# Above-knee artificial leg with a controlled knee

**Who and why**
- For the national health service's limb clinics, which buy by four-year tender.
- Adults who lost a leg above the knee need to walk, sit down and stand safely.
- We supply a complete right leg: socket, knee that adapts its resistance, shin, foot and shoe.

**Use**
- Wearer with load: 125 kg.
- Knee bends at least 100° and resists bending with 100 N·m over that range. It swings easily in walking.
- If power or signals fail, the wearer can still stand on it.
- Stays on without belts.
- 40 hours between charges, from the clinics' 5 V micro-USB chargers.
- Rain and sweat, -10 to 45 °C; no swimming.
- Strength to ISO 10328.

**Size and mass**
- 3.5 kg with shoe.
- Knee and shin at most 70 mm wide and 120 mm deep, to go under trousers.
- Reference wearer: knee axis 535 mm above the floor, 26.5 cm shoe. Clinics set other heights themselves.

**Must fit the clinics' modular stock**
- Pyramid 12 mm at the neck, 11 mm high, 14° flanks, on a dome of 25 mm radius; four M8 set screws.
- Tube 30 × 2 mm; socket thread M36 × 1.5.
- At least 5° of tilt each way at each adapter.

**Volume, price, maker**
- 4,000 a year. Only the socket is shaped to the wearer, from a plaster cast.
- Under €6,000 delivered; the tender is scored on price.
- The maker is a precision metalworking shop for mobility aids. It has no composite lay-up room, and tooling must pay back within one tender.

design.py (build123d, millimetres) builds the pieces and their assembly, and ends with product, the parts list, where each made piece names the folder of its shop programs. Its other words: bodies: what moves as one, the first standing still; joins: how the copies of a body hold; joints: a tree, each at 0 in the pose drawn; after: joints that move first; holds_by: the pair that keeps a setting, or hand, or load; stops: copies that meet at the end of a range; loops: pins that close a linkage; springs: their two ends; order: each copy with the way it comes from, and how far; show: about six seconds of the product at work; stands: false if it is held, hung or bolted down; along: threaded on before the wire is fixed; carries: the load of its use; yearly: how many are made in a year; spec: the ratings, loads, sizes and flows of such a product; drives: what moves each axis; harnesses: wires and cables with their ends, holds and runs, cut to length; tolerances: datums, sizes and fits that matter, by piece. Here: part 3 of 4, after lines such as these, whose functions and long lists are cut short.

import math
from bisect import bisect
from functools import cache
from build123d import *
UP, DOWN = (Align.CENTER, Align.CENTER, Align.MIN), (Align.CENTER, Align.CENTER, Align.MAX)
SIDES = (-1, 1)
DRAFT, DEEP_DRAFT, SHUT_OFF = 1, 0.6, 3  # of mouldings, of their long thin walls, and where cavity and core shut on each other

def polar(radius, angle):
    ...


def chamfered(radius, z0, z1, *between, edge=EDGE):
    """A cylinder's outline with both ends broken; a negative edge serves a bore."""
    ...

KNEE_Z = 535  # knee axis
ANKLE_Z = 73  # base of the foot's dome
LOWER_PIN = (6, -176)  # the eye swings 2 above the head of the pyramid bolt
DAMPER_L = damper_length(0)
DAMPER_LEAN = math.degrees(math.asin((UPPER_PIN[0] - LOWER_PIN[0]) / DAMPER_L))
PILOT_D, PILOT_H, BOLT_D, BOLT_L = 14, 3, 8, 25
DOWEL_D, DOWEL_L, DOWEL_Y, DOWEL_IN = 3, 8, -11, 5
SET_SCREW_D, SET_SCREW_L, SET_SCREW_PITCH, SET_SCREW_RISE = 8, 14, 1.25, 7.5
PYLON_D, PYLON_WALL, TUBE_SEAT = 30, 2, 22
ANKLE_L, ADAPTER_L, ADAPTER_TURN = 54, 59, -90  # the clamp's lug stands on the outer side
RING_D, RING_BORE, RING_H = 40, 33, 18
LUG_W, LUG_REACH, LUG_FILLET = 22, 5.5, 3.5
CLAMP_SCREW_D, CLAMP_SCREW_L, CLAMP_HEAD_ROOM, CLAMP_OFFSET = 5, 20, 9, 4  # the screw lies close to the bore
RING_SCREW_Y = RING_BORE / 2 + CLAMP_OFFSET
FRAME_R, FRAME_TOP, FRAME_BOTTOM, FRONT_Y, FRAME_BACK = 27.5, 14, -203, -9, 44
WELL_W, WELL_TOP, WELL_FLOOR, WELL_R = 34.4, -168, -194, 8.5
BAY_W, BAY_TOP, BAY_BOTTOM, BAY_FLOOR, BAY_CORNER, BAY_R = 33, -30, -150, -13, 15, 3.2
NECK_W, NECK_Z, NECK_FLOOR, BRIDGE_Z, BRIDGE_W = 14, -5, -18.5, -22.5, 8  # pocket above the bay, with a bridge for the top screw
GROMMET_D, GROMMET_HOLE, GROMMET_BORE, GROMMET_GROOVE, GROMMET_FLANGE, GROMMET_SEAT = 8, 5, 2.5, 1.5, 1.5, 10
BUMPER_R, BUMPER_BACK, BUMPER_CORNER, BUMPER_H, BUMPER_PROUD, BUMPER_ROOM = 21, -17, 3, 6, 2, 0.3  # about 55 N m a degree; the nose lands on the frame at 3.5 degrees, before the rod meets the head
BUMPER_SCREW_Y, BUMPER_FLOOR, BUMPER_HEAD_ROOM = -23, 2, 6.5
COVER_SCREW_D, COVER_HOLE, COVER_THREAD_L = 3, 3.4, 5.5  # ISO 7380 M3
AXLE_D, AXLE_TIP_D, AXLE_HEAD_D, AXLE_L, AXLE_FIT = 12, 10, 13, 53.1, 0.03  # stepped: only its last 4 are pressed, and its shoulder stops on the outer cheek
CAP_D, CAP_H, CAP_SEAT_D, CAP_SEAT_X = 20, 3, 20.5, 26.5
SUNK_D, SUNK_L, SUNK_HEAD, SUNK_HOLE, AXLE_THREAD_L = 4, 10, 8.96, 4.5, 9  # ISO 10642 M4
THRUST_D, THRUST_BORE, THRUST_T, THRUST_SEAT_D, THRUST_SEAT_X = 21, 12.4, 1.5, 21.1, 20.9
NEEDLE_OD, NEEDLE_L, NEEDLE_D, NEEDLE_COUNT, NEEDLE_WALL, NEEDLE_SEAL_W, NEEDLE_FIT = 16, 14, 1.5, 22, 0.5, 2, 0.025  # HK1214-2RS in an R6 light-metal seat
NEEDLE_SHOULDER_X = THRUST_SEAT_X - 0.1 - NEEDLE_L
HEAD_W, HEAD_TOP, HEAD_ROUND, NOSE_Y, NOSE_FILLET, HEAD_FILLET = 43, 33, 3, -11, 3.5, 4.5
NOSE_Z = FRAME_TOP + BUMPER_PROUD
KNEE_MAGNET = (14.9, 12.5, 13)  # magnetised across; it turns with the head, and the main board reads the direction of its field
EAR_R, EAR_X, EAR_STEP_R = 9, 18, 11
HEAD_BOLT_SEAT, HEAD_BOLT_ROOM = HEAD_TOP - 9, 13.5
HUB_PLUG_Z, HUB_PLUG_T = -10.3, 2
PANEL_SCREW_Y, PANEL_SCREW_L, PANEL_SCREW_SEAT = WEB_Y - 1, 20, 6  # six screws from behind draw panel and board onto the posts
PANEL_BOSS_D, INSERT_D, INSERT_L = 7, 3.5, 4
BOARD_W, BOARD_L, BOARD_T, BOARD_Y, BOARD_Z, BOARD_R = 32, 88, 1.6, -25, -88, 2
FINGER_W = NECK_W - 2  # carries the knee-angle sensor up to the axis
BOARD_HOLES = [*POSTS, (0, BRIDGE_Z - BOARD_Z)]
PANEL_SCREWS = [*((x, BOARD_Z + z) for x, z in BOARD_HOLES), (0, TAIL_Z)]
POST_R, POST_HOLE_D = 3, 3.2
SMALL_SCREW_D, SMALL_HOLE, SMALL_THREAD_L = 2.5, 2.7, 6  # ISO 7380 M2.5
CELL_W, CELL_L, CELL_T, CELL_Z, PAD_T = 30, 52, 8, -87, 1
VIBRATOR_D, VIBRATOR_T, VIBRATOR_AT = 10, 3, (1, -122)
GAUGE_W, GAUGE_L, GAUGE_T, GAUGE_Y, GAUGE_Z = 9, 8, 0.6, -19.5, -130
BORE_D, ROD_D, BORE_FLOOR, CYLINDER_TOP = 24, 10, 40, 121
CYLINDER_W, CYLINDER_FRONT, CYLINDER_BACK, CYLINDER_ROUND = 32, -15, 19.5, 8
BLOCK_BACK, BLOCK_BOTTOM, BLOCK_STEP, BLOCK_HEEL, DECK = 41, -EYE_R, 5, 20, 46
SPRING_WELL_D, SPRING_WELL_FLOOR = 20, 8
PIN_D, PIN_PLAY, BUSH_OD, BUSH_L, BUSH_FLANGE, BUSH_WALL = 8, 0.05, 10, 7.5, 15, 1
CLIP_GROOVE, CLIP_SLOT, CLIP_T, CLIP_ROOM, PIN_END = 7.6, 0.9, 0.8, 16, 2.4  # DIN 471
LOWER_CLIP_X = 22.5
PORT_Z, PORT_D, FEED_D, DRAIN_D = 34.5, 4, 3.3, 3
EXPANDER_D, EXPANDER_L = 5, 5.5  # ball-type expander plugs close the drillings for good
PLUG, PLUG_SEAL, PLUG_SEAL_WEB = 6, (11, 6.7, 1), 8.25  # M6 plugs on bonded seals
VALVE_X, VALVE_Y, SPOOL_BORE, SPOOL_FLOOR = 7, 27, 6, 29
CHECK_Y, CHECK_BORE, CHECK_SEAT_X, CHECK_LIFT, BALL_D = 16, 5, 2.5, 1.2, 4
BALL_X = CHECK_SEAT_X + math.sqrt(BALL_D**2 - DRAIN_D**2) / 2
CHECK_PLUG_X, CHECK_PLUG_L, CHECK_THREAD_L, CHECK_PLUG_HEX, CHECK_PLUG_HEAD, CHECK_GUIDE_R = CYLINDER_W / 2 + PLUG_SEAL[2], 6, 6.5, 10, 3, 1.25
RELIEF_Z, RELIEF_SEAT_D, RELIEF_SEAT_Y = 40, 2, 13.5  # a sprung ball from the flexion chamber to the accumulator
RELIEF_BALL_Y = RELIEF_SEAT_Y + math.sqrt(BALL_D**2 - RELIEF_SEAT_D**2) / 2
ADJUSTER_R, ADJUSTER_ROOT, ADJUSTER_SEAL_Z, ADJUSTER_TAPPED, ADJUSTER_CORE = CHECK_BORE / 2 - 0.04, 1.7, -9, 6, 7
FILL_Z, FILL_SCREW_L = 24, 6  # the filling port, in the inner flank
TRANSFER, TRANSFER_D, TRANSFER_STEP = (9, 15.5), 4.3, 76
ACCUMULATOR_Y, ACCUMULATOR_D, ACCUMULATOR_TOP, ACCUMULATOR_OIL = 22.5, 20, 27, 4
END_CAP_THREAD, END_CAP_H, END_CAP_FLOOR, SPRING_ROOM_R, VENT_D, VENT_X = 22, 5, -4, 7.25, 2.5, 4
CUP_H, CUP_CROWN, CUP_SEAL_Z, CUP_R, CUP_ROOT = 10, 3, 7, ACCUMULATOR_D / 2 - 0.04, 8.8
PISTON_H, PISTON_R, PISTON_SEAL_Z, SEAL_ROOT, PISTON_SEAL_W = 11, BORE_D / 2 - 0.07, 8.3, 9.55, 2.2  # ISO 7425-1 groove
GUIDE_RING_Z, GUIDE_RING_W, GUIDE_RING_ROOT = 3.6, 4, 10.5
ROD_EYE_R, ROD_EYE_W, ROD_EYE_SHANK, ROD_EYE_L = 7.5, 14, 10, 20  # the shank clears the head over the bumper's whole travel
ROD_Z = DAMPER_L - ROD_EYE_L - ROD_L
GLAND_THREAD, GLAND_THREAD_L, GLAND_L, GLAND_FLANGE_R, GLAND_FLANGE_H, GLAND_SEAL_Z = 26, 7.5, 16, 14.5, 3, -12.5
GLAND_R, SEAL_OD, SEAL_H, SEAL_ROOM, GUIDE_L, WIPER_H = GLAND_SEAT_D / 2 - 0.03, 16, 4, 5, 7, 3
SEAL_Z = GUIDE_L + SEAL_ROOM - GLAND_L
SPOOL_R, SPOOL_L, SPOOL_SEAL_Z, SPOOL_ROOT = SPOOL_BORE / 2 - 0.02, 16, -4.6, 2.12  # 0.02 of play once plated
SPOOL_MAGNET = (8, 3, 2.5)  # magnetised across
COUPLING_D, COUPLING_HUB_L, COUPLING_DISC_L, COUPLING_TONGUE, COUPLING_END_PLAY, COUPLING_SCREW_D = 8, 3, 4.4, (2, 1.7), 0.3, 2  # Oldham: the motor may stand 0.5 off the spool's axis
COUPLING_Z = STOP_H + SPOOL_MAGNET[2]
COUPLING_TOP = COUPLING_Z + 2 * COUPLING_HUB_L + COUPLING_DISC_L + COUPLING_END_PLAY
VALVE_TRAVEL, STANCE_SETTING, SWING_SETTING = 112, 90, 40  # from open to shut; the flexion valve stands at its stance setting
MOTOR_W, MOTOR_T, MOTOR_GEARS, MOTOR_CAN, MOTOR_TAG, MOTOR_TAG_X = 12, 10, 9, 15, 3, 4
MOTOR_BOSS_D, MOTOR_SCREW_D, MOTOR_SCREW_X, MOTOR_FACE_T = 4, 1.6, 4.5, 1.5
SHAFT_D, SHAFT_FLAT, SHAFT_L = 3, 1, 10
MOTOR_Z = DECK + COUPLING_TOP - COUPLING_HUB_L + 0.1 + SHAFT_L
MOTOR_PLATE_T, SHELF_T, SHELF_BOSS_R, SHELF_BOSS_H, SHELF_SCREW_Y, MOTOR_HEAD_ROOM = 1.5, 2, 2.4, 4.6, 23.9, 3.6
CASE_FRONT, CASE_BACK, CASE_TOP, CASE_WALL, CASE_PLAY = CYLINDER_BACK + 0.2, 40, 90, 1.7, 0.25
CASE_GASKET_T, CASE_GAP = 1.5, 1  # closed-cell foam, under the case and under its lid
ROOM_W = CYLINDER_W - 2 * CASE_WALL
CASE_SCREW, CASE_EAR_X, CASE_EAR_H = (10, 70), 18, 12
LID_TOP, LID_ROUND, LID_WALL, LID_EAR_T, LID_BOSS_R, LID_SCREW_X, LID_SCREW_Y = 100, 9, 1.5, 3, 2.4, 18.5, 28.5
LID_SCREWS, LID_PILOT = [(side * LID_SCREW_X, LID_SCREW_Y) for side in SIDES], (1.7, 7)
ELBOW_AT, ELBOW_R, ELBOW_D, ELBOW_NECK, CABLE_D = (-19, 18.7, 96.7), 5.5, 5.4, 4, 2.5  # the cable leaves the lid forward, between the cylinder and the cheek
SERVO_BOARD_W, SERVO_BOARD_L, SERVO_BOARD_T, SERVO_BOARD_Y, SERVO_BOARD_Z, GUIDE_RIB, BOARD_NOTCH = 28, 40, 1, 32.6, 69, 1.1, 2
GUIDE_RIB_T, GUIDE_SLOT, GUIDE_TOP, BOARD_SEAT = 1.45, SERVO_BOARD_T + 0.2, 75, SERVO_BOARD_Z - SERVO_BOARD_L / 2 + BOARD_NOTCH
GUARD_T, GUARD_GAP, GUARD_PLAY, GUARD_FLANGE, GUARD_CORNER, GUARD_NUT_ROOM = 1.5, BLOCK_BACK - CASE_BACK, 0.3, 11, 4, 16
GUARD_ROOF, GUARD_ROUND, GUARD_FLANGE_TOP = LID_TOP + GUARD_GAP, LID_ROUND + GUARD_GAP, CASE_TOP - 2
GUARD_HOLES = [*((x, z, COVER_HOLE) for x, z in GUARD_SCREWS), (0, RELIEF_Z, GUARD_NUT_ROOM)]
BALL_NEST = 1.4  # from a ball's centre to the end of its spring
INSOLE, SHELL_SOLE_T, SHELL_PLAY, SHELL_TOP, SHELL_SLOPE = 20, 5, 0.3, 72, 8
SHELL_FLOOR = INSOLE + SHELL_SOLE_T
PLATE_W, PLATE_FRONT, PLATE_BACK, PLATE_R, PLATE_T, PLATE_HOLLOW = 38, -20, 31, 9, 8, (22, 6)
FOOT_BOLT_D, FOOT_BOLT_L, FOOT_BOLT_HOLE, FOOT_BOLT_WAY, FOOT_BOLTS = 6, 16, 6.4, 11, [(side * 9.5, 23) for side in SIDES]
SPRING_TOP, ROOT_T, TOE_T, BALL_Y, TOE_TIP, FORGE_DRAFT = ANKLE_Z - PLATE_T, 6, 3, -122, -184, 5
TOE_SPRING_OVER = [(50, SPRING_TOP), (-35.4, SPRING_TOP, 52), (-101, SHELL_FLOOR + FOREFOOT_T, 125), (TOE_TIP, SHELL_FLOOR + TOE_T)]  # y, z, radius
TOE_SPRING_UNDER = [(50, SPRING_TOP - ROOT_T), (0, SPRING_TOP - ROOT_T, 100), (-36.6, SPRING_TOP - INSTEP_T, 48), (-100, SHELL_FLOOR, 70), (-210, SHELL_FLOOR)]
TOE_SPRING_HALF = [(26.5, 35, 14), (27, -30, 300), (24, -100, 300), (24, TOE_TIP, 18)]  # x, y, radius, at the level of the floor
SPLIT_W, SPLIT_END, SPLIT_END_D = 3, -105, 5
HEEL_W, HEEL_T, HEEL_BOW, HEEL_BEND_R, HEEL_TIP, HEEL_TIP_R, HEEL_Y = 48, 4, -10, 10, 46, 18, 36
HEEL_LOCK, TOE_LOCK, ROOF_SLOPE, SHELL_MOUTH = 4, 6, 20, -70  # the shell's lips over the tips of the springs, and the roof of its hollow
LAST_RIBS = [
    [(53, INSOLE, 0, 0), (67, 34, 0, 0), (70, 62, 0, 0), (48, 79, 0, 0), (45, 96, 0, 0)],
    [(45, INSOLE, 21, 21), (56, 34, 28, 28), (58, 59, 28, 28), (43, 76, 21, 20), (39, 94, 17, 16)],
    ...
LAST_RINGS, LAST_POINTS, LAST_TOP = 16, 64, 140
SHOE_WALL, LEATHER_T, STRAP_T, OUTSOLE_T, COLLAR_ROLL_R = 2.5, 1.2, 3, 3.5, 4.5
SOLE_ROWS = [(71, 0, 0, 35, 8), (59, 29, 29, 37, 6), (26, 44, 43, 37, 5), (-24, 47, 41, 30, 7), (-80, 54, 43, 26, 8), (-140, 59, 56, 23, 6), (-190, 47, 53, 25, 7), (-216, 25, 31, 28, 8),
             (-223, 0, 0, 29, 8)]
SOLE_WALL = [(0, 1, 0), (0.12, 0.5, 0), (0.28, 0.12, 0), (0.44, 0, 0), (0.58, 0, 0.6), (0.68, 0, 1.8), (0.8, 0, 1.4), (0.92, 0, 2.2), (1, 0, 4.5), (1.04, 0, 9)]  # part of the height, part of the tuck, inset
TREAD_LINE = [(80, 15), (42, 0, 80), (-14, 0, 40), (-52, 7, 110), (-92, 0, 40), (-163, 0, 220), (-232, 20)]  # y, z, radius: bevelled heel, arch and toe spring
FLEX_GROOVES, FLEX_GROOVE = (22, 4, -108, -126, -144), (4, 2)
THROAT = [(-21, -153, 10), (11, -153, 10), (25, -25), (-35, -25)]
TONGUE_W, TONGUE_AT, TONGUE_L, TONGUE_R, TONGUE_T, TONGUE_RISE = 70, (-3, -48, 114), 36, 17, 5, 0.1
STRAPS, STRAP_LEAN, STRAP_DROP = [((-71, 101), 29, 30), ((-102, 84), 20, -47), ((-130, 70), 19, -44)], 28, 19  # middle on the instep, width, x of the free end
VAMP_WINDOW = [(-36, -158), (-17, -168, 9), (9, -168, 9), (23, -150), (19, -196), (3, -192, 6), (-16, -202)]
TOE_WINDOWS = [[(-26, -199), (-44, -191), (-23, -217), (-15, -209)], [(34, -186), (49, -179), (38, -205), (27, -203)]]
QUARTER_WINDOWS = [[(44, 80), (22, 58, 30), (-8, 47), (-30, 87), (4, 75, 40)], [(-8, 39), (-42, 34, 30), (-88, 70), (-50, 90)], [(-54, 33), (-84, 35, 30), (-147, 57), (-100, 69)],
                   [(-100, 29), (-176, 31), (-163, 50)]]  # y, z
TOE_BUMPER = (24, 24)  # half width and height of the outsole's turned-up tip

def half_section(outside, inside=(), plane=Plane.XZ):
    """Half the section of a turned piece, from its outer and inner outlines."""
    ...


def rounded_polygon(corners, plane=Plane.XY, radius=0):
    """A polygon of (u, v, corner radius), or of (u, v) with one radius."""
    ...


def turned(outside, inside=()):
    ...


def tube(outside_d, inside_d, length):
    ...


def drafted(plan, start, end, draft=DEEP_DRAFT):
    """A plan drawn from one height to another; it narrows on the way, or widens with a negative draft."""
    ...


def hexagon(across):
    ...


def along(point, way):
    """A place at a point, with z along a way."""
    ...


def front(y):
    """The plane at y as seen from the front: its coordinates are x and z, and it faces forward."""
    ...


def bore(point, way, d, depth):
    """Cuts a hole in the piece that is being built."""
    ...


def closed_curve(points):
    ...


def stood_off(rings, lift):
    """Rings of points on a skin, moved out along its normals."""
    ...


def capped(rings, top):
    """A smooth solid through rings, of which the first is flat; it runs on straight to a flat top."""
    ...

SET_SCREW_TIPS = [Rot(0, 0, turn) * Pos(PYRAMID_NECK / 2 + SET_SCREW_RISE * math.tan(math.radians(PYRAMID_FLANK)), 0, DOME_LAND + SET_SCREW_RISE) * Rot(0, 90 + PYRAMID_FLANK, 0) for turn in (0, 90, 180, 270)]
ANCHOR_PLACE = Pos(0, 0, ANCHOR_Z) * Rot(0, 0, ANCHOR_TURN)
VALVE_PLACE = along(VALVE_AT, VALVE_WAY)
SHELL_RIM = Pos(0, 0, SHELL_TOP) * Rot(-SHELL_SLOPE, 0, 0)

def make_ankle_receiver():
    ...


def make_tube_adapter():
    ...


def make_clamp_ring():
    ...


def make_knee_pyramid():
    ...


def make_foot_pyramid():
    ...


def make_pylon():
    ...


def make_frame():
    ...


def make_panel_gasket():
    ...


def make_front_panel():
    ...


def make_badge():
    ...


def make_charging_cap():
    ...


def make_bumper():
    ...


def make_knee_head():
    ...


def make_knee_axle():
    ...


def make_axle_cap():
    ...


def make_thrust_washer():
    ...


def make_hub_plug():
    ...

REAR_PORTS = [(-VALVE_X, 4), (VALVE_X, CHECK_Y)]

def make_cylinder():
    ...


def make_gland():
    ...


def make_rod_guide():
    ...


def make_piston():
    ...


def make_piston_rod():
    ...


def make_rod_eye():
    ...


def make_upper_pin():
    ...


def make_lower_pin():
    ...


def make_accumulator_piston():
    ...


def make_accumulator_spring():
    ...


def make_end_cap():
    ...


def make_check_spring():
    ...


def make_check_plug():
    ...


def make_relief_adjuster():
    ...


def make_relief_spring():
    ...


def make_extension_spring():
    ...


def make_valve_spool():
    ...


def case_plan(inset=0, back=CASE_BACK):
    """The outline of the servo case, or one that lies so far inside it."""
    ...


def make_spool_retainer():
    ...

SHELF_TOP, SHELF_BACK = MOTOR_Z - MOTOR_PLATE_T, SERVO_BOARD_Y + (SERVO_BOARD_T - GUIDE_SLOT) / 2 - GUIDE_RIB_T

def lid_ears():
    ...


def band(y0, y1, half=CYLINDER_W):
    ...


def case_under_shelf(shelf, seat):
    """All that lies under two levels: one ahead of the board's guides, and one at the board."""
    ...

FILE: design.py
def make_servo_case():
    floor, parting, middle, room = DECK + CASE_GAP, CASE_SCREW[1], SERVO_BOARD_Y + SERVO_BOARD_T / 2, case_plan(CASE_WALL + 0.15)
    with BuildSketch() as cheeks:
        add(band(0, LID_SCREW_Y - LID_BOSS_R + 0.6, CASE_EAR_X))
        add(band(0, CASE_FRONT, (CYLINDER_W + CASE_PLAY) / 2), mode=Mode.SUBTRACT)
    with BuildSketch() as guides:  # of the board
        with Locations(*[(side * ROOM_W / 2, middle + end * (GUIDE_SLOT + GUIDE_RIB_T) / 2) for side in SIDES for end in SIDES]):
            Rectangle(2 * GUIDE_RIB, GUIDE_RIB_T)
    with BuildSketch() as struts:  # join the front guides to the shelf
        with Locations(*[(side * ROOM_W / 2, SHELF_BACK) for side in SIDES]):
            Rectangle(2 * GUIDE_RIB, GUIDE_RIB_T)
    with BuildSketch(Plane.XY.offset(SHELF_TOP)) as window:  # for the couplings and the heads of the motors' screws
        with Locations((0, VALVE_Y)):
            SlotCenterToCenter(2 * (VALVE_X + MOTOR_SCREW_X), MOTOR_HEAD_ROOM)
            Rectangle(2 * VALVE_X + COUPLING_D + 1, COUPLING_D, align=(Align.CENTER, Align.MIN))
            with GridLocations(2 * VALVE_X, 0, 2, 1):
                Circle((COUPLING_D + 1) / 2)
    with BuildPart() as motor_room:
        add(drafted(room, BOARD_SEAT, CASE_TOP, -DEEP_DRAFT))
        add([drafted(guides.sketch, BOARD_SEAT, GUIDE_TOP), drafted(struts.sketch, BOARD_SEAT, SHELF_TOP), case_under_shelf(SHELF_TOP, DECK)], mode=Mode.SUBTRACT)
    with BuildPart() as coupling_room:
        add(drafted(room, SHELF_TOP - SHELF_T, DECK, -DEEP_DRAFT))
        add(case_under_shelf(SHELF_TOP, BOARD_SEAT - BOARD_NOTCH), mode=Mode.INTERSECT)
    with BuildPart() as case:
        add([drafted(cheeks.sketch, parting, end) for end in (floor, CASE_TOP)])
        with BuildSketch(Plane.YZ):  # an ear on each side of the cylinder
            SlotCenterPoint((CASE_FRONT, parting), CASE_SCREW, CASE_EAR_H)
        extrude(amount=CYLINDER_W, both=True, mode=Mode.INTERSECT)
        bore((-CASE_EAR_X, *CASE_SCREW), (1, 0, 0), COVER_HOLE, 2 * CASE_EAR_X)
        add([drafted(case_plan(), parting, floor), drafted(case_plan() + lid_ears(), parting, CASE_TOP)])
        add([motor_room.part, coupling_room.part], mode=Mode.SUBTRACT)
        extrude(Pos(0, 0, BOARD_SEAT) * band(VALVE_Y, CASE_BACK - CASE_WALL - 0.15, ROOM_W / 2 - GUIDE_RIB), BOARD_NOTCH, dir=(0, 0, -1), mode=Mode.SUBTRACT)
        extrude(window.sketch, -SHELF_T, mode=Mode.SUBTRACT)
        with Locations((0, SHELF_SCREW_Y, SHELF_TOP)):
            Cylinder(SHELF_BOSS_R, SHELF_BOSS_H, align=DOWN)
            Hole(SMALL_HOLE / 2, SHELF_BOSS_H)
        for x, y in LID_SCREWS:
            bore((x, y, CASE_TOP), (0, 0, -1), *LID_PILOT)
            with Locations((x, y, parting)):
                Cone(LID_BOSS_R / 2 + 0.1, LID_BOSS_R / 2 - 0.1, CASE_TOP - LID_PILOT[1] - parting, align=UP, mode=Mode.SUBTRACT)  # cores the boss out from below
    return case.part


def lid_side(inset, bottom=0, fore=0):
    """The lid as seen from the side, or an outline that lies so far inside it; its round clears the socket at full flexion."""
    top, back = LID_TOP - inset, CASE_BACK - inset
    return rounded_polygon([(fore, bottom), (back, bottom), (back, top, LID_ROUND - inset), (fore, top)], Plane.YZ)


def elbow(d):
    x, y, z = ELBOW_AT
    with BuildPart() as bend:
        with BuildSketch(front(y)) as end:
            with Locations((x, z)):
                Circle(d / 2)
        extrude(amount=ELBOW_NECK)
        revolve(end.sketch, Axis((x + ELBOW_R, y, 0), (0, 0, -1)), 90)
    return bend.part


def elbow_plan(width, neck):
    x, y, _ = ELBOW_AT
    with BuildSketch() as plan:
        with Locations((x + ELBOW_R, y)):
            Circle(ELBOW_R + width / 2)
            Circle(ELBOW_R - width / 2, mode=Mode.SUBTRACT)
            Rectangle(2 * ELBOW_R, 2 * ELBOW_R, align=(Align.MAX, Align.MIN), mode=Mode.INTERSECT)
        if neck:
            with Locations((x, y)):
                Rectangle(width, neck, align=(Align.CENTER, Align.MAX))
    return plan.sketch


def potting_well():
    return drafted(elbow_plan(CABLE_D + 0.2, 0), ELBOW_AT[2] - CABLE_D / 2 - 0.1, LID_TOP, -SHUT_OFF)


def lid_room():
    with BuildPart() as room:
        add(drafted(case_plan(CASE_WALL), CASE_TOP + CASE_GAP, LID_TOP))
        extrude(lid_side(LID_WALL), CYLINDER_W, both=True, mode=Mode.INTERSECT)
    return room.part


def lid_shell():
    """The hood and the spout for the cable."""
    rim = CASE_TOP + CASE_GAP
    with BuildPart() as shell:
        add(drafted(case_plan(), rim, LID_TOP))
        add(drafted(elbow_plan(ELBOW_D, ELBOW_NECK), rim, LID_TOP))
        with BuildSketch() as crotch:
            with Locations((-CYLINDER_W / 2, CASE_FRONT)):
                Rectangle(2 * CASE_WALL, 2 * CASE_WALL, align=(Align.CENTER, Align.MIN))
        add(drafted(crotch.sketch, rim, LID_TOP))
        extrude(lid_side(0), CYLINDER_W, both=True, mode=Mode.INTERSECT)
        add(lid_room(), mode=Mode.SUBTRACT)
    return shell.part


def make_servo_lid():
    rim, board = CASE_TOP + CASE_GAP, SERVO_BOARD_Y + SERVO_BOARD_T / 2
    with BuildPart() as ribs:
        with BuildSketch(Plane.XY.offset(rim)):
            with Locations(*[(side * ROOM_W / 2, board) for side in SIDES]):
                Rectangle(3.2, 2)
        extrude(amount=LID_TOP - rim, taper=-DEEP_DRAFT)
        add(lid_room(), mode=Mode.INTERSECT)
    with BuildPart() as lid:
        add([lid_shell(), ribs.part])
        extrude(Pos(0, 0, rim) * (lid_ears() - case_plan(CASE_WALL / 2)), LID_EAR_T - CASE_GAP)
        add(potting_well(), mode=Mode.SUBTRACT)
        bore(ELBOW_AT, (0, -1, 0), CABLE_D, ELBOW_NECK)
        extrude(Pos(0, 0, rim) * (elbow_plan(CABLE_D, ELBOW_NECK - LID_WALL) - case_plan()), LID_EAR_T - 0.2, mode=Mode.SUBTRACT)  # cores the spout out from below
        for x, y in LID_SCREWS:
            with Locations((x, y, CASE_TOP)):
                Cylinder(LID_BOSS_R, CASE_GAP, align=UP)  # sets the gasket's squeeze
            bore((x, y, CASE_TOP), (0, 0, 1), 2.5, LID_EAR_T)
            with Locations((math.copysign(ROOM_W / 2 - 1, x), board, rim)):
                Box(1.2, 2, rim - SERVO_BOARD_Z - SERVO_BOARD_L / 2 - 0.2, align=DOWN)  # keeps the board down in its guides
    return lid.part


def make_cable_potting():
    with BuildPart() as potting:
        add(potting_well())
        add(lid_shell(), mode=Mode.INTERSECT)
        add(elbow(CABLE_D), mode=Mode.SUBTRACT)
    return potting.part


def make_servo_guard():
    half, back = CYLINDER_W / 2, BLOCK_BACK + GUARD_T
    with BuildPart() as guard:
        with BuildSketch(Plane.XY.offset(BLOCK_HEEL)):
            for radius, mode in ((2 * GUARD_T, Mode.ADD), (GUARD_T, Mode.SUBTRACT)):
                x, y = half + radius, BLOCK_BACK - GUARD_T + radius
                add(rounded_polygon([(-x, back - GUARD_FLANGE), (x, back - GUARD_FLANGE), (x, y, radius), (-x, y, radius)]), mode=mode)
        extrude(amount=GUARD_FLANGE_TOP - BLOCK_HEEL)
        fillet(guard.edges().filter_by(Axis.X).group_by(Axis.Y)[0], GUARD_CORNER)
        extrude(lid_side(-GUARD_GAP - GUARD_T, BLOCK_HEEL, CYLINDER_BACK + GUARD_PLAY) - lid_side(-GUARD_GAP), half, both=True)
        for x, z, d in GUARD_HOLES:
            bore((x, BLOCK_BACK, z), (0, 1, 0), d, GUARD_T)
    return guard.part


# ---- Electronics
def main_board_plan():
    with BuildSketch() as plan:
        RectangleRounded(BOARD_W, BOARD_L, BOARD_R)
        with Locations((0, (NECK_Z - BOARD_Z) / 2)):
            SlotCenterToCenter(NECK_Z - BOARD_Z, FINGER_W, rotation=90)
        fillet(plan.vertices().filter_by(lambda v: abs(abs(v.X) - FINGER_W / 2) + abs(v.Y - BOARD_L / 2) < 0.01), 1)
    return plan.sketch


def make_main_board():
    with BuildPart() as board:
        extrude(main_board_plan(), BOARD_T)
        with Locations(*BOARD_HOLES):
            Hole(POST_HOLE_D / 2)
    return board.part


def servo_board_plan():
    with BuildSketch() as plan:
        Rectangle(SERVO_BOARD_W, SERVO_BOARD_L)
        with Locations(*[(side * SERVO_BOARD_W / 2, -SERVO_BOARD_L / 2) for side in SIDES]):
            RectangleRounded(4, 2 * BOARD_NOTCH, 1, mode=Mode.SUBTRACT)  # it stands on these shoulders
    return plan.sketch


def make_servo_board():
    with BuildPart() as board:
        extrude(servo_board_plan(), SERVO_BOARD_T)
    return board.part


def make_cell_pad():
    with BuildPart() as pad:
        with BuildSketch():
            RectangleRounded(CELL_W, CELL_L, 2)
        extrude(amount=PAD_T)
    return pad.part


# ---- Foot
def toe_spring_plan():
    return rounded_polygon([(-x, y, radius) for x, y, radius in TOE_SPRING_HALF] + TOE_SPRING_HALF[::-1])


def toe_spring_forging():
    with BuildPart() as spring:
        add(drafted(toe_spring_plan(), SHELL_FLOOR, ANKLE_Z, FORGE_DRAFT))
        extrude(rounded_polygon(TOE_SPRING_OVER + TOE_SPRING_UNDER[::-1], Plane.YZ), HEEL_W, both=True, mode=Mode.INTERSECT)
    return spring.part


def make_toe_spring():
    with BuildPart() as spring:
        add(toe_spring_forging())
        for x, y, d in [*((x, y, FOOT_BOLT_HOLE) for x, y in FOOT_BOLTS), (0, SPLIT_END, SPLIT_END_D)]:
            bore((x, y, 0), (0, 0, 1), d, ANKLE_Z)
        with Locations((0, SPLIT_END, 0)):  # each half of the toe follows the ground by itself
            Box(SPLIT_W, -TOE_TIP, ANKLE_Z, align=(Align.CENTER, Align.MAX, Align.MIN), mode=Mode.SUBTRACT)
    return spring.part


def heel_leg_plan(back, radius):
    return rounded_polygon([(-HEEL_W / 2, HEEL_BOW), (HEEL_W / 2, HEEL_BOW), (HEEL_W / 2, back, radius), (-HEEL_W / 2, back, radius)])


def make_heel_spring():
    top = SPRING_TOP - ROOT_T
    with BuildSketch(Plane.YZ) as side:
        for inset, mode in ((0, Mode.ADD), (HEEL_T, Mode.SUBTRACT)):
            bow, radius = HEEL_BOW + inset, HEEL_BEND_R + HEEL_T - inset
            add(rounded_polygon([(HEEL_TIP, top - inset), (bow, top - inset, radius), (bow, SHELL_FLOOR + inset, radius), (HEEL_TIP, SHELL_FLOOR + inset)]), mode=mode)
    with BuildPart() as spring:
        middle = Pos(0, 0, (top + SHELL_FLOOR) / 2)
        extrude(middle * heel_leg_plan(PLATE_BACK, PLATE_R), top, dir=(0, 0, 1))
        extrude(middle * heel_leg_plan(HEEL_TIP, HEEL_TIP_R), top, dir=(0, 0, -1))
        extrude(side.sketch, HEEL_W, both=True, mode=Mode.INTERSECT)
        for x, y in FOOT_BOLTS:
            bore((x, y, top), (0, 0, -1), FOOT_BOLT_HOLE, HEEL_T)
            bore((x, y, SHELL_FLOOR), (0, 0, 1), FOOT_BOLT_WAY, HEEL_T)  # lets bolt and key through
    return spring.part


def foot_form():
    with BuildPart() as form:
        add(last(-SHOE_WALL - SHELL_PLAY))
        split(bisect_by=Plane(SHELL_RIM), keep=Keep.BOTTOM)
    return form.part


def foot_room():
    """The shell's hollow: the toe spring's tip lies in a slot, and a lip snaps over the heel spring's."""
    heel, toe, over_heel, over_toe = HEEL_TIP + 1, TOE_TIP - 1, SHELL_FLOOR + HEEL_T + SHELL_PLAY, SHELL_FLOOR + TOE_T + SHELL_PLAY
    roof = over_toe + (SHELL_MOUTH - TOE_TIP - TOE_LOCK) * math.tan(math.radians(ROOF_SLOPE + DRAFT))
    side = [(heel, SHELL_FLOOR), (heel, over_heel), (HEEL_TIP - HEEL_LOCK, over_heel, 2), (HEEL_TIP - 1, LAST_TOP), (SHELL_MOUTH - 30, LAST_TOP), (SHELL_MOUTH, roof, 4),
            (TOE_TIP + TOE_LOCK, over_toe, 10), (toe, over_toe), (toe, SHELL_FLOOR)]
    with BuildPart() as room:
        with BuildSketch():
            with Locations((0, (HEEL_TIP + TOE_TIP) / 2)):
                RectangleRounded(HEEL_W + 2 * SHELL_PLAY, HEEL_TIP - TOE_TIP + 2 * SHELL_PLAY, HEEL_TIP_R)
        extrude(amount=LAST_TOP)
        extrude(rounded_polygon(side, Plane.YZ), HEEL_W, both=True, mode=Mode.INTERSECT)
    return room.part


def make_foot_shell():
    with BuildPart() as shell:
        add(foot_form())
        add(foot_room(), mode=Mode.SUBTRACT)
    return shell.part


# ---- Bought: the sneaker
def round_foot(rows):
    """Points on a smooth ring through rows of y, z, outer and inner reach, from the heel along the outer side and back."""
    points = [*(Vector(-outer, y, z) for y, z, outer, _ in rows), *(Vector(inner, y, z) for y, z, _, inner in rows[-2:0:-1])]
    while len(points) < LAST_POINTS:
        after = points[1:] + points[:1]
        points = [point for k, (a, b) in enumerate(zip(points, after)) for point in (a, (a + b) * (9 / 16) - (points[k - 1] + after[(k + 1) % len(after)]) / 16)]
    return points


def last_ring(part):
    weights = [math.comb(4, k) * part**k * (1 - part) ** (4 - k) for k in range(5)]
    return round_foot([[sum(weight * size for weight, size in zip(weights, sizes)) for sizes in zip(*rib)] for rib in LAST_RIBS])


@cache
def last_rings(lift):
    """Rings that stand off the last by lift, from the insole to the collar."""
    first, *others = stood_off([last_ring(i / LAST_RINGS) for i in range(LAST_RINGS + 1)], lift)
    return [[Vector(point.X, point.Y, INSOLE) for point in first], *others]


@cache
def last(lift):
    """The solid that stands off the last by lift, drawn on straight up from the collar."""
    return capped(last_rings(lift), [Vector(point.X, point.Y, LAST_TOP) for point in last_rings(lift)[-1]])


def layer(outer, inner):
    """The solid between two skins."""
    outer, inner = ([closed_curve(ring) for ring in rings] for rings in (outer, inner))
    skins = [Shell.make_loft(outer), Shell.make_loft(inner), *(Shell.make_loft([outer[k], inner[k]], True) for k in (0, -1))]
    return Solid(Shell([face for shell in skins for face in shell.faces()]))


def tongue_room():
    with BuildPart() as room:
        with BuildSketch(Plane(Pos(*TONGUE_AT) * Rot(STRAP_LEAN, 0, 0))):
            RectangleRounded(TONGUE_W, TONGUE_L, TONGUE_R)
        extrude(amount=TONGUE_L, both=True)
    return room.part


@cache
def sole_body():
    rings = []
    for rise, tucked, inset in SOLE_WALL:
        ring = round_foot([(y, rise * top, outer, inner) for y, outer, inner, top, _ in SOLE_ROWS])
        tucks = round_foot([(y, tuck, outer, inner) for y, outer, inner, _, tuck in SOLE_ROWS])
        ways = [(ring[(k + 1) % len(ring)] - ring[k - 1]).cross(Vector(0, 0, -1)).normalized() for k in range(len(ring))]
        rings.append([point + inward * (inset + tucked * tuck.Z) for point, inward, tuck in zip(ring, ways, tucks)])
    ribs = [Edge.make_spline(list(rib)).positions([i / (2 * LAST_RINGS) for i in range(2 * LAST_RINGS + 1)]) for rib in zip(*rings)]
    return capped(zip(*ribs), [Vector(point.X / 2, 0.8 * point.Y, 2 * INSOLE) for point in rings[-1]])


def toe_bumper():
    with BuildPart() as bumper:
        with BuildSketch(front(SOLE_ROWS[-1][0] + 18)):
            with Locations((2, INSOLE - 4)):
                Ellipse(*TOE_BUMPER)
        extrude(amount=30)
    return bumper.part


def over_tread(lift):
    """All that lies so far over the tread's line."""
    side = rounded_polygon([*TREAD_LINE, (TREAD_LINE[-1][0], LAST_TOP), (TREAD_LINE[0][0], LAST_TOP)], Plane.YZ)
    with BuildPart() as over:
        extrude(Pos(0, 0, lift) * side, 70, both=True)
    return over.part


def make_shoe_outsole():
    with BuildPart() as sole:
        add(sole_body())
        add(over_tread(0), mode=Mode.INTERSECT)
        add(over_tread(OUTSOLE_T) - toe_bumper(), mode=Mode.SUBTRACT)
        add(last(0), mode=Mode.SUBTRACT)
        with Locations(*[(0, y, 0) for y in FLEX_GROOVES]):
            Box(140, *FLEX_GROOVE, align=UP, mode=Mode.SUBTRACT)
    return sole.part


def make_shoe_midsole():
    with BuildPart() as sole:
        add(sole_body())
        add(over_tread(OUTSOLE_T), mode=Mode.INTERSECT)
        add(last(LEATHER_T), mode=Mode.SUBTRACT)
        add(toe_bumper(), mode=Mode.SUBTRACT)
    return sole.part


def make_shoe_upper():
    with BuildPart() as upper:
        add(layer(last_rings(0), last_rings(-SHOE_WALL)))
        add(tongue_room(), mode=Mode.SUBTRACT)
    return upper.part


def make_shoe_overlay():
    with BuildPart() as overlay:
        add(layer(last_rings(LEATHER_T), last_rings(0)))
        add(tongue_room(), mode=Mode.SUBTRACT)
        for window in (THROAT, VAMP_WINDOW, *TOE_WINDOWS):
            extrude(rounded_polygon(window, Plane.XY.offset(INSOLE + 10), 2.5), 100, dir=(0, 0, 1), mode=Mode.SUBTRACT)
        for window in QUARTER_WINDOWS:
            extrude(rounded_polygon(window, Plane.YZ, 2.5), 70, both=True, mode=Mode.SUBTRACT)
        add(toe_bumper(), mode=Mode.SUBTRACT)
    return overlay.part


def make_shoe_collar():
    """A padded roll on the edge of the opening."""
    (*_, below, outer), inner = last_rings(LEATHER_T), last_rings(-SHOE_WALL)[-1]
    opening = math.degrees(math.asin((LEATHER_T + SHOE_WALL) / 2 / COLLAR_ROLL_R))
    turns = [polar(COLLAR_ROLL_R, opening - 90 + (360 - 2 * opening) * k / 10) for k in range(11)]
    curves = [closed_curve([(a + b) / 2 + (a - b).normalized() * out + (a - c).normalized() * (up - turns[0][1]) for a, b, c in zip(outer, inner, below)]) for out, up in turns]
    with BuildPart() as collar:
        add(Solid(Shell([*Shell.make_loft(curves).faces(), *Shell.make_loft([curves[-1], curves[0]], True).faces()])))
        add(tongue_room(), mode=Mode.SUBTRACT)
    return collar.part


def make_shoe_tongue():
    rings = [last_ring(0.7 + (0.3 + TONGUE_RISE) * k / 6) for k in range(7)]
    with BuildPart() as tongue:
        add(layer(stood_off(rings, LEATHER_T - 0.1), stood_off(rings, LEATHER_T - TONGUE_T)))
        add(tongue_room(), mode=Mode.INTERSECT)
    return tongue.part


def shoe_strap(middle, width, end):
    place = Pos(0, *middle) * Rot(STRAP_LEAN, 0, 0)
    with BuildPart() as strap:
        add(last(LEATHER_T + STRAP_T))
        with BuildSketch(Plane(place * Rot(0, 90, 0))):
            RectangleRounded(2 * STRAP_DROP, width, 5)
        extrude(amount=75, both=True, mode=Mode.INTERSECT)
        with BuildSketch(Plane(place * Pos(end, 0, -11) * Rot(0, math.copysign(34, end), 0))):
            RectangleRounded(34, width - 1, 5)
        extrude(amount=-STRAP_T)
        add(last(LEATHER_T), mode=Mode.SUBTRACT)
    return strap.part


def make_shoe_top_strap():
    return shoe_strap(*STRAPS[0])


def make_shoe_middle_strap():
    return shoe_strap(*STRAPS[1])


def make_shoe_low_strap():
    return shoe_strap(*STRAPS[2])


# ---- Bought: standard parts and units
def key_socket(z, across, depth):
    """Cuts the hexagon socket of the screw that is being built."""
    extrude(Pos(0, 0, z) * hexagon(across), -depth, mode=Mode.SUBTRACT)


def screw(d, length, head, key):
    """A socket screw with the outline of its head; the shank points to -z."""
    tip = min(0.12 * d, 0.6)
    with BuildPart() as piece:
        revolve(half_section([(d / 2 - tip, -length), (d / 2, tip - length), *head]), Axis.Z)
        key_socket(head[-1][1], key, min(0.6 * key, 0.4 * length))
    return piece.part


def cap_screw(d, length, head_d, key):
    return screw(d, length, [(d / 2, 0), (head_d / 2, 0), (head_d / 2, 0.9 * d), (head_d / 2 - 0.1 * d, d)], key)


def button_screw(d, length, head_d, key):
    return screw(d, length, [(d / 2, 0), (head_d / 2, 0), (head_d / 2, 0.08 * d), (0.65 * key, 0.55 * d, -d)], key)


def set_screw(d, length, key):
    return screw(d, length, [(d / 2, 0)], key)


def make_sunk_screw():
    return screw(SUNK_D, SUNK_L, [(SUNK_D / 2, (SUNK_D - SUNK_HEAD) / 2), (SUNK_HEAD / 2, 0)], 2.5)


def make_grommet():
    with BuildPart() as grommet:
        with Locations((0, 0, GROMMET_FLANGE / 2), (0, 0, -GROMMET_GROOVE - GROMMET_FLANGE / 2)):
            Cylinder(GROMMET_D / 2, GROMMET_FLANGE)
        fillet(grommet.edges(), 0.4 * GROMMET_FLANGE)
        Cylinder(GROMMET_HOLE / 2, GROMMET_GROOVE, align=DOWN)
        Hole(GROMMET_BORE / 2)
    return grommet.part


def o_ring(bore_d, cord):
    with BuildPart() as ring:
        Torus((bore_d + cord) / 2, cord / 2)
    return ring.part


def make_valve_ball():
    with BuildPart() as ball:
        Sphere(BALL_D / 2)
    return ball.part


def make_needle_cup():
    with BuildPart() as cup:
        Cylinder(NEEDLE_OD / 2, NEEDLE_L)
        fillet(cup.edges().filter_by(GeomType.CIRCLE), 0.8 * NEEDLE_WALL)
        Cylinder(NEEDLE_OD / 2 - NEEDLE_WALL, NEEDLE_L - 2 * NEEDLE_WALL, mode=Mode.SUBTRACT)
        Cylinder(AXLE_D / 2 + 0.2 * NEEDLE_D, NEEDLE_L, mode=Mode.SUBTRACT)  # the lips keep the cage in
    return cup.part


def make_needle_cage():
    middle, room = (AXLE_D + NEEDLE_D) / 2, NEEDLE_L - 2 * (NEEDLE_WALL + NEEDLE_SEAL_W)
    with BuildPart() as cage:
        Cylinder(middle + 0.25 * NEEDLE_D, room - 0.2)
        Cylinder(middle - 0.2 * NEEDLE_D, room, mode=Mode.SUBTRACT)
        with PolarLocations(middle, NEEDLE_COUNT):
            Cylinder(NEEDLE_D / 2 - 0.01, room - 0.4 * NEEDLE_D - 0.6)
    return cage.part


def make_needle_seal():
    outside = NEEDLE_OD / 2 - NEEDLE_WALL
    return turned([(outside, 0), (outside, NEEDLE_SEAL_W)], [(outside - 0.8, 0), (AXLE_D / 2 - 0.3, NEEDLE_SEAL_W - 0.4), (AXLE_D / 2 + 0.3, NEEDLE_SEAL_W)])


def make_pin_bush():
    low = BUSH_WALL - BUSH_L
    return turned([(BUSH_OD / 2 - 0.2, low), (BUSH_OD / 2, low + 0.6), (BUSH_OD / 2, 0), (BUSH_FLANGE / 2, 0), (BUSH_FLANGE / 2, BUSH_WALL)], [(PIN_D / 2, low), (PIN_D / 2, BUSH_WALL)])


def make_circlip():
    inner = CLIP_GROOVE / 2
    with BuildPart() as ring:
        with BuildSketch():
            with Locations((0, 0.3)):
                Circle(inner + 1.2)
            with Locations((0, -inner - 0.8)):
                RectangleRounded(6.6, 3.6, 1)
            Circle(inner, mode=Mode.SUBTRACT)
            Rectangle(1.8, PIN_D, align=(Align.CENTER, Align.MAX), mode=Mode.SUBTRACT)
            with Locations((-2.1, -inner - 1.4), (2.1, -inner - 1.4)):
                Circle(0.6, mode=Mode.SUBTRACT)
        extrude(amount=CLIP_T)
    return ring.part


def make_rod_seal():
    width = (SEAL_OD - ROD_D) / 2
    lip = [(0.3, 1), (0.12, 1), (0, 0.82), (0.05, 0.4), (0.02, 0.06), (0.07, 0)]  # as fitted, in parts of its width and height
    with BuildPart() as seal:
        revolve(rounded_polygon([(ROD_D / 2 + u * width, v * SEAL_H) for u, v in [(0.5, 0.56), *lip, *((1 - u, v) for u, v in reversed(lip))]], Plane.XZ), Axis.Z)
    return seal.part


def make_wiper():
    return turned([(SEAL_OD / 2, 0), (SEAL_OD / 2, WIPER_H), (ROD_D / 2 + 1.5, WIPER_H), (ROD_D / 2 + 0.4, WIPER_H + 1)], [(ROD_D / 2 + 1, 0), (ROD_D / 2 - 0.2, WIPER_H + 1)])


def make_valve_motor():
    end = -MOTOR_GEARS - MOTOR_CAN
    with BuildPart() as motor:
        Box(MOTOR_W, MOTOR_T, MOTOR_FACE_T, align=DOWN)  # front plate
        with Locations((0, 0, 1 - MOTOR_GEARS)):
            Box(MOTOR_W, MOTOR_T, 1, align=DOWN)
        with Locations((MOTOR_W / 2 - 1.1, 1.1 - MOTOR_T / 2, -0.5), (1.1 - MOTOR_W / 2, MOTOR_T / 2 - 1.1, -0.5)):
            Cylinder(1, MOTOR_GEARS - 1, align=DOWN)  # posts between the plates
        with Locations((-1.8, -1.8, 0.8 - MOTOR_GEARS)):
            Cylinder(2.9, 3.2, align=UP)  # a middle gear
        Cylinder(MOTOR_BOSS_D / 2, 0.8, align=UP)
        Cylinder(SHAFT_D / 2 + 0.03, 4, mode=Mode.SUBTRACT)
        with Locations((-MOTOR_SCREW_X, 0, 0), (MOTOR_SCREW_X, 0, 0)):
            Cylinder(MOTOR_SCREW_D / 2, 4, mode=Mode.SUBTRACT)
        with BuildSketch(Plane.XY.offset(-MOTOR_GEARS)):
            Circle(MOTOR_W / 2)
            Rectangle(MOTOR_W + 1, MOTOR_T, mode=Mode.INTERSECT)
        extrude(amount=-MOTOR_CAN)
        with Locations((0, 0, end)):
            Cylinder(2.5, 1, align=DOWN)  # rear bearing
        with Locations((-MOTOR_TAG_X, 0, end), (MOTOR_TAG_X, 0, end)):
            Box(0.4, 1.8, MOTOR_TAG, align=DOWN)
    return motor.part


def make_valve_motor_shaft():
    with BuildPart() as shaft:
        with Locations((0, 0, SHAFT_L)):
            Cylinder(SHAFT_D / 2, SHAFT_L + MOTOR_GEARS / 2, align=DOWN)
        with Locations((0, SHAFT_FLAT, 1)):
            Box(SHAFT_D, SHAFT_D, SHAFT_L, align=(Align.CENTER, Align.MIN, Align.MIN), mode=Mode.SUBTRACT)
        with BuildSketch(Plane.XY.offset(-MOTOR_GEARS / 2)):
            Circle(3.3)
            with PolarLocations(3.5, 22):
                Rectangle(0.9, 0.5)  # teeth of the last gear
        extrude(amount=2.8)
    return shaft.part


def make_coupling_hub():
    width, height = COUPLING_TONGUE
    with BuildPart() as hub:
        Cylinder(COUPLING_D / 2, COUPLING_HUB_L + height, align=UP)
        with Locations(*[(0, side * (COUPLING_D + width) / 2, COUPLING_HUB_L) for side in SIDES]):
            Box(COUPLING_D, COUPLING_D, height, align=UP, mode=Mode.SUBTRACT)
        bore((0, 0, 0), (0, 0, 1), SHAFT_D, COUPLING_HUB_L + height)
        bore((0, 0, COUPLING_HUB_L / 2), (0, -1, 0), COUPLING_SCREW_D, COUPLING_D)
    return hub.part


def make_coupling_disc():
    width, height = COUPLING_TONGUE
    with BuildPart() as disc:
        Cylinder(COUPLING_D / 2, COUPLING_DISC_L, align=UP)
        with Locations(Pos(), Pos(0, 0, COUPLING_DISC_L) * Rot(0, 0, 90)):
            Box(2 * COUPLING_D, width, 2 * height, mode=Mode.SUBTRACT)
    return disc.part


def make_cell():
    with BuildPart() as cell:
        with BuildSketch():
            RectangleRounded(CELL_W, CELL_L, 3)
        extrude(amount=CELL_T)
        fillet(cell.edges().filter_by(Plane.XY), 1.5)
    return cell.part


def make_strain_gauge():
    with BuildPart() as gauge:
        Box(GAUGE_L, GAUGE_W, GAUGE_T, align=DOWN)
    return gauge.part


def make_alignment_screw():
    return set_screw(SET_SCREW_D, SET_SCREW_L, 4)


def make_pyramid_bolt():
    return cap_screw(BOLT_D, BOLT_L, 13, 6)


def make_foot_bolt():
    return cap_screw(FOOT_BOLT_D, FOOT_BOLT_L, 10, 5)


def nut(d, across, height, edge):
    with BuildPart() as piece:
        revolve(half_section(chamfered(0.58 * across, 0, height, edge=edge)), Axis.Z)
        extrude(hexagon(across), height, mode=Mode.INTERSECT)
        Hole(d / 2)
    return piece.part


def make_lock_nut():
    return nut(PLUG, 10, 3, 0.7)


def make_clamp_screw():
    return cap_screw(CLAMP_SCREW_D, CLAMP_SCREW_L, 8.5, 4)


def make_cover_screw():
    return button_screw(COVER_SCREW_D, 6, 5.7, 2)


def make_board_screw():
    return button_screw(SMALL_SCREW_D, 6, 4.7, 1.5)


def make_lid_screw():
    return turned([(0.2, -9.5), (1.1, -7.7), (1.1, 0), (2.1, 0), (2.1, 1), (1.4, 1.8)])


def make_expander_plug():
    with BuildPart() as plug:
        revolve(half_section(chamfered(EXPANDER_D / 2, -EXPANDER_L, 0, edge=0.2), [(0, -2.5), (1.9, -2.5), (1.9, 0)]), Axis.Z)
        with Locations((0, 0, -2.4)):
            Sphere(2)  # pressed in, the ball spreads the sleeve
    return plug.part


def make_fill_screw():
    return button_screw(PLUG, FILL_SCREW_L, 10.5, 4)


def make_seal_washer():
    return tube(PLUG_SEAL[0], PLUG_SEAL_WEB, PLUG_SEAL[2])


def make_seal_lip():
    _, bore_d, thickness = PLUG_SEAL
    crest = (bore_d + PLUG_SEAL_WEB) / 4
    with BuildPart() as lip:
        revolve(rounded_polygon([(bore_d / 2, thickness / 2), (crest, -0.15), (PLUG_SEAL_WEB / 2, 0), (PLUG_SEAL_WEB / 2, thickness), (crest, thickness + 0.15)], Plane.XZ), Axis.Z)
    return lip.part


def make_motor_screw():
    return cap_screw(MOTOR_SCREW_D, 3, 3, 1.5)


def make_coupling_screw():
    return set_screw(COUPLING_SCREW_D, 3, 0.9)


def make_dowel():
    return turned(chamfered(DOWEL_D / 2, 0, DOWEL_L, edge=0.3))

def make_panel_insert():
    return turned([(INSERT_D / 2, -INSERT_L), (INSERT_D / 2, 0)], [(SMALL_SCREW_D / 2, -INSERT_L), (SMALL_SCREW_D / 2, 0)])


def make_panel_screw():
    return button_screw(SMALL_SCREW_D, PANEL_SCREW_L, 5, 1.5)


def make_spool_magnet():
    return tube(*SPOOL_MAGNET)


def make_knee_magnet():
    return tube(*KNEE_MAGNET)


def make_gland_ring():
    return o_ring(21.5, 1.5)


def make_piston_seal():
    return turned(chamfered(BORE_D / 2, -1, 1, edge=0.15), [(BORE_D / 2 - 0.95, -1), (BORE_D / 2 - 0.95, 1)])


def make_piston_seal_ring():
    return o_ring(18.77, 1.78)


def make_accumulator_ring():
    return o_ring(17, 1.5)


def make_valve_ring():
    return o_ring(19, 1.5)


def make_spool_ring():
    return o_ring(4.2, 1)


def make_adjuster_ring():
    return o_ring(3.3, 1)


def make_poppet_ring():
    return o_ring(3.6, 1.5)


def make_guide_ring():
    with BuildPart() as ring:
        add(tube(BORE_D - 0.04, 2 * GUIDE_RING_ROOT, GUIDE_RING_W))
        Box(1, BORE_D, 3 * GUIDE_RING_W, align=(Align.CENTER, Align.MAX, Align.CENTER), mode=Mode.SUBTRACT)
    return ring.part


def make_vibrator():
    return tube(VIBRATOR_D, 0, VIBRATOR_T)


# ---- Places in the standing leg
FLIP = Rot(0, 180, 0)
KNEE = Pos(0, 0, KNEE_Z)
ANKLE, SHIN_END, HEAD_END = Pos(0, 0, ANKLE_Z), KNEE * Pos(0, 0, FRAME_BOTTOM) * FLIP, KNEE * Pos(0, 0, HEAD_TOP)
ADAPTER = SHIN_END * Rot(0, 0, ADAPTER_TURN)
RING = ADAPTER * Pos(0, 0, ADAPTER_L - RING_H)
ANCHOR, VALVE = KNEE * ANCHOR_PLACE, KNEE * VALVE_PLACE
DAMPER = KNEE * Pos(0, *LOWER_PIN) * Rot(-DAMPER_LEAN, 0, 0)
GLAND, PISTON, ROD_EYE = DAMPER * Pos(0, 0, CYLINDER_TOP), DAMPER * Pos(0, 0, ROD_Z - PISTON_H), DAMPER * Pos(0, 0, DAMPER_L)
END_CAP, CUP = DAMPER * Pos(0, ACCUMULATOR_Y, BLOCK_BOTTOM), DAMPER * Pos(0, ACCUMULATOR_Y, ACCUMULATOR_TOP - ACCUMULATOR_OIL - CUP_H)
SPOOLS = [DAMPER * Pos(side * VALVE_X, VALVE_Y, DECK) * Rot(0, 0, turn) for side, turn in zip(SIDES, (STANCE_SETTING, 0))]
MOTORS = [DAMPER * Pos(side * VALVE_X, VALVE_Y, MOTOR_Z) * Rot(180, 0, 0) for side in SIDES]
SERVO_BOARD = DAMPER * Location(Plane(origin=(0, SERVO_BOARD_Y, SERVO_BOARD_Z), x_dir=(-1, 0, 0), z_dir=(0, 1, 0)))
CHECKS = DAMPER * Pos(0, CHECK_Y, PORT_Z)
RELIEF, FILL_PORT = DAMPER * along((0, 0, RELIEF_Z), (0, 1, 0)), DAMPER * along((CYLINDER_W / 2, 0, FILL_Z), (1, 0, 0))
EXPANDERS = [*(DAMPER * along((x, BLOCK_BACK, PORT_Z), (0, 1, 0)) for x, _ in REAR_PORTS), GLAND * Pos(*TRANSFER)]
HUBS = [spool * Pos(0, 0, COUPLING_Z) * Rot(0, 0, 180) for spool in SPOOLS] + [spool * Pos(0, 0, COUPLING_TOP) * Rot(0, 0, 90) * FLIP for spool in SPOOLS]
NEEDLE_X = NEEDLE_SHOULDER_X + NEEDLE_L / 2


def outward(place, x):
    """A place on each side of the leg, facing outward."""
    return [place * Pos(side * x, 0, 0) * Rot(0, side * 90, 0) for side in SIDES]


def in_bay(x, z, y=BAY_FLOOR):
    return KNEE * Pos(x, y, z) * Rot(90, 0, 0)


GAUGES = outward(KNEE * Pos(0, GAUGE_Y, GAUGE_Z), BAY_W / 2)


if __name__ == "__main__":
    pyramid_piece, dowel, pyramid_bolt, alignment_screw, clamp_screw = make_knee_pyramid(), make_dowel(), make_pyramid_bolt(), make_alignment_screw(), make_clamp_screw()
    sunk_screw, cover_screw, board_screw, bush, circlip = make_sunk_screw(), make_cover_screw(), make_board_screw(), make_pin_bush(), make_circlip()
    ball = make_valve_ball()
    plug_seats = [*outward(CHECKS, CYLINDER_W / 2), FILL_PORT]
    assembly = Compound(children=[
        Pos() * make_shoe_outsole(),  # Shoe outsole-1
        Pos() * make_shoe_midsole(),  # Shoe midsole-1
        Pos() * make_shoe_upper(),  # Shoe upper-1
        Pos() * make_shoe_overlay(),  # Shoe overlay-1
        Pos() * make_shoe_collar(),  # Shoe collar-1
        Pos() * make_shoe_tongue(),  # Shoe tongue-1
        Pos() * make_shoe_top_strap(),  # Shoe top strap-1
        Pos() * make_shoe_middle_strap(),  # Shoe middle strap-1
        Pos() * make_shoe_low_strap(),  # Shoe low strap-1
        Pos() * make_foot_shell(),  # Foot shell-1
        Pos() * make_toe_spring(),  # Toe spring-1
        Pos() * make_heel_spring(),  # Heel spring-1
        ANKLE * make_foot_pyramid(),  # Foot pyramid-1
        *[Pos(x, y, SPRING_TOP - ROOT_T - HEEL_T) * FLIP * make_foot_bolt() for x, y in FOOT_BOLTS],  # Foot bolt
        ANKLE * make_ankle_receiver(),  # Ankle receiver-1
        *[place * tip * Pos(0, 0, SET_SCREW_L) * alignment_screw for place in (ANKLE, SHIN_END, HEAD_END) for tip in SET_SCREW_TIPS],  # Alignment screw
        ANKLE * Pos(0, 0, TUBE_SEAT) * make_pylon(),  # Pylon-1
        ADAPTER * make_tube_adapter(),  # Tube adapter-1
        RING * make_clamp_ring(),  # Clamp ring-1
        RING * along((LUG_W / 2, RING_SCREW_Y, RING_H / 2), (1, 0, 0)) * clamp_screw,  # Clamp screw-1
        SHIN_END * pyramid_piece,  # Knee pyramid-1
        SHIN_END * Pos(0, DOWEL_Y, -DOWEL_IN) * dowel,  # Dowel-1
        KNEE * Pos(0, 0, WELL_FLOOR) * pyramid_bolt,  # Pyramid bolt with thread lock-1
        KNEE * make_frame(),  # Frame-1
        KNEE * make_panel_gasket(),  # Panel gasket-1
        KNEE * make_front_panel(),  # Front panel-1
        KNEE * make_badge(),  # Badge-1
        KNEE * make_charging_cap(),  # Charging cap-1
        *[in_bay(x, z, BOARD_Y - BOARD_T) * FLIP * make_panel_insert() for x, z in PANEL_SCREWS],  # Panel insert
        *[in_bay(x, z, PANEL_SCREW_Y) * FLIP * make_panel_screw() for x, z in PANEL_SCREWS],  # Panel screw
        in_bay(0, CELL_Z) * make_cell_pad(),  # Cell pad-1
        in_bay(0, CELL_Z, BAY_FLOOR - PAD_T) * make_cell(),  # Cell-1
        in_bay(0, BOARD_Z, BOARD_Y) * make_main_board(),  # Main board-1
        in_bay(*VIBRATOR_AT) * make_vibrator(),  # Vibrator-1
        *[place * make_strain_gauge() for place in GAUGES],  # Strain gauge
        KNEE * Pos(0, 0, NOSE_Z - BUMPER_H) * make_bumper(),  # Bumper-1
        KNEE * Pos(0, BUMPER_SCREW_Y, NOSE_Z - BUMPER_H + BUMPER_FLOOR) * cover_screw,  # Cover screw-1
        KNEE * Rot(0, 90, 0) * make_knee_axle(),  # Knee axle-1
        *[place * make_axle_cap() for place in outward(KNEE, AXLE_L / 2)],  # Axle cap
        *[place * sunk_screw for place in outward(KNEE, AXLE_L / 2 + CAP_H)],  # Sunk screw
        *[place * make_thrust_washer() for place in outward(KNEE, THRUST_SEAT_X)],  # Thrust washer
        *[place * make_needle_cup() for place in outward(KNEE, NEEDLE_X)],  # Needle cup
        *[place * make_needle_cage() for place in outward(KNEE, NEEDLE_X)],  # Needle cage
        *[place * make_needle_seal() for side in SIDES for place in outward(KNEE * Pos(side * NEEDLE_X, 0, 0), NEEDLE_L / 2 - NEEDLE_WALL - NEEDLE_SEAL_W)],  # Needle seal
        KNEE * make_knee_head(),  # Knee head-1
        KNEE * Rot(0, 90, 0) * Pos(0, 0, -KNEE_MAGNET[2] / 2) * make_knee_magnet(),  # Knee magnet-1
        KNEE * Pos(0, 0, HUB_PLUG_Z) * make_hub_plug(),  # Hub plug-1
        HEAD_END * pyramid_piece,  # Knee pyramid-2
        HEAD_END * Pos(0, DOWEL_Y, -DOWEL_IN) * dowel,  # Dowel-2
        KNEE * Pos(0, 0, HEAD_BOLT_SEAT) * FLIP * pyramid_bolt,  # Pyramid bolt with thread lock-2
        DAMPER * Rot(0, 90, 0) * make_lower_pin(),  # Lower pin-1
        ROD_EYE * Rot(0, 90, 0) * make_upper_pin(),  # Upper pin-1
        *[place * circlip for place in outward(DAMPER, LOWER_CLIP_X + 0.1) + outward(ROD_EYE, EAR_X + 0.1)],  # Circlip
        *[place * bush for place in outward(DAMPER, CYLINDER_W / 2) + outward(ROD_EYE, ROD_EYE_W / 2)],  # Pin bush
        DAMPER * make_cylinder(),  # Cylinder-1
        *[place * make_expander_plug() for place in EXPANDERS],  # Expander plug
        *[place * ball for place in [*outward(CHECKS, BALL_X), RELIEF * Pos(0, 0, RELIEF_BALL_Y)]],  # Valve ball
        *[place * make_check_spring() for place in outward(CHECKS, BALL_X + BALL_NEST)],  # Check spring
        *[place * make_check_plug() for place in outward(CHECKS, CHECK_PLUG_X)],  # Check plug
        RELIEF * Pos(0, 0, RELIEF_BALL_Y + BALL_NEST) * make_relief_spring(),  # Relief spring-1
        RELIEF * Pos(0, 0, BLOCK_BACK) * make_relief_adjuster(),  # Relief adjuster-1
        RELIEF * Pos(0, 0, BLOCK_BACK + ADJUSTER_SEAL_Z) * make_adjuster_ring(),  # Adjuster ring-1
        RELIEF * Pos(0, 0, BLOCK_BACK) * make_lock_nut(),  # Lock nut-1
        FILL_PORT * Pos(0, 0, PLUG_SEAL[2]) * make_fill_screw(),  # Fill screw-1
        *[place * make_seal_washer() for place in plug_seats],  # Seal washer
        *[place * make_seal_lip() for place in plug_seats],  # Seal lip
        DAMPER * Pos(0, 0, SPRING_WELL_FLOOR) * make_extension_spring(),  # Extension spring-1
        CUP * make_accumulator_piston(),  # Accumulator piston-1
        CUP * Pos(0, 0, CUP_SEAL_Z) * make_accumulator_ring(),  # Accumulator ring-1
        END_CAP * Pos(0, 0, END_CAP_FLOOR) * make_accumulator_spring(),  # Accumulator spring-1
        END_CAP * make_end_cap(),  # End cap-1
        GLAND * make_gland(),  # Gland-1
        GLAND * Pos(0, 0, GLAND_SEAL_Z) * make_gland_ring(),  # Gland ring-1
        GLAND * Pos(0, 0, -GLAND_L) * make_rod_guide(),  # Rod guide-1
        GLAND * Pos(0, 0, SEAL_Z) * FLIP * make_rod_seal(),  # Rod seal-1
        GLAND * Pos(0, 0, GLAND_FLANGE_H - WIPER_H) * make_wiper(),  # Wiper-1
        PISTON * make_piston(),  # Piston-1
        PISTON * Pos(0, 0, PISTON_SEAL_Z) * make_piston_seal(),  # Piston seal-1
        PISTON * Pos(0, 0, PISTON_SEAL_Z) * make_piston_seal_ring(),  # Piston seal ring-1
        PISTON * Pos(0, 0, GUIDE_RING_Z - GUIDE_RING_W / 2) * make_guide_ring(),  # Guide ring-1
        DAMPER * Pos(0, 0, ROD_Z) * make_piston_rod(),  # Piston rod-1
        ROD_EYE * make_rod_eye(),  # Rod eye-1
        *[place * make_valve_spool() for place in SPOOLS],  # Valve spool
        *[place * Pos(0, 0, SPOOL_SEAL_Z) * make_spool_ring() for place in SPOOLS],  # Spool ring
        DAMPER * Pos(0, 0, DECK) * make_spool_retainer(),  # Spool retainer-1
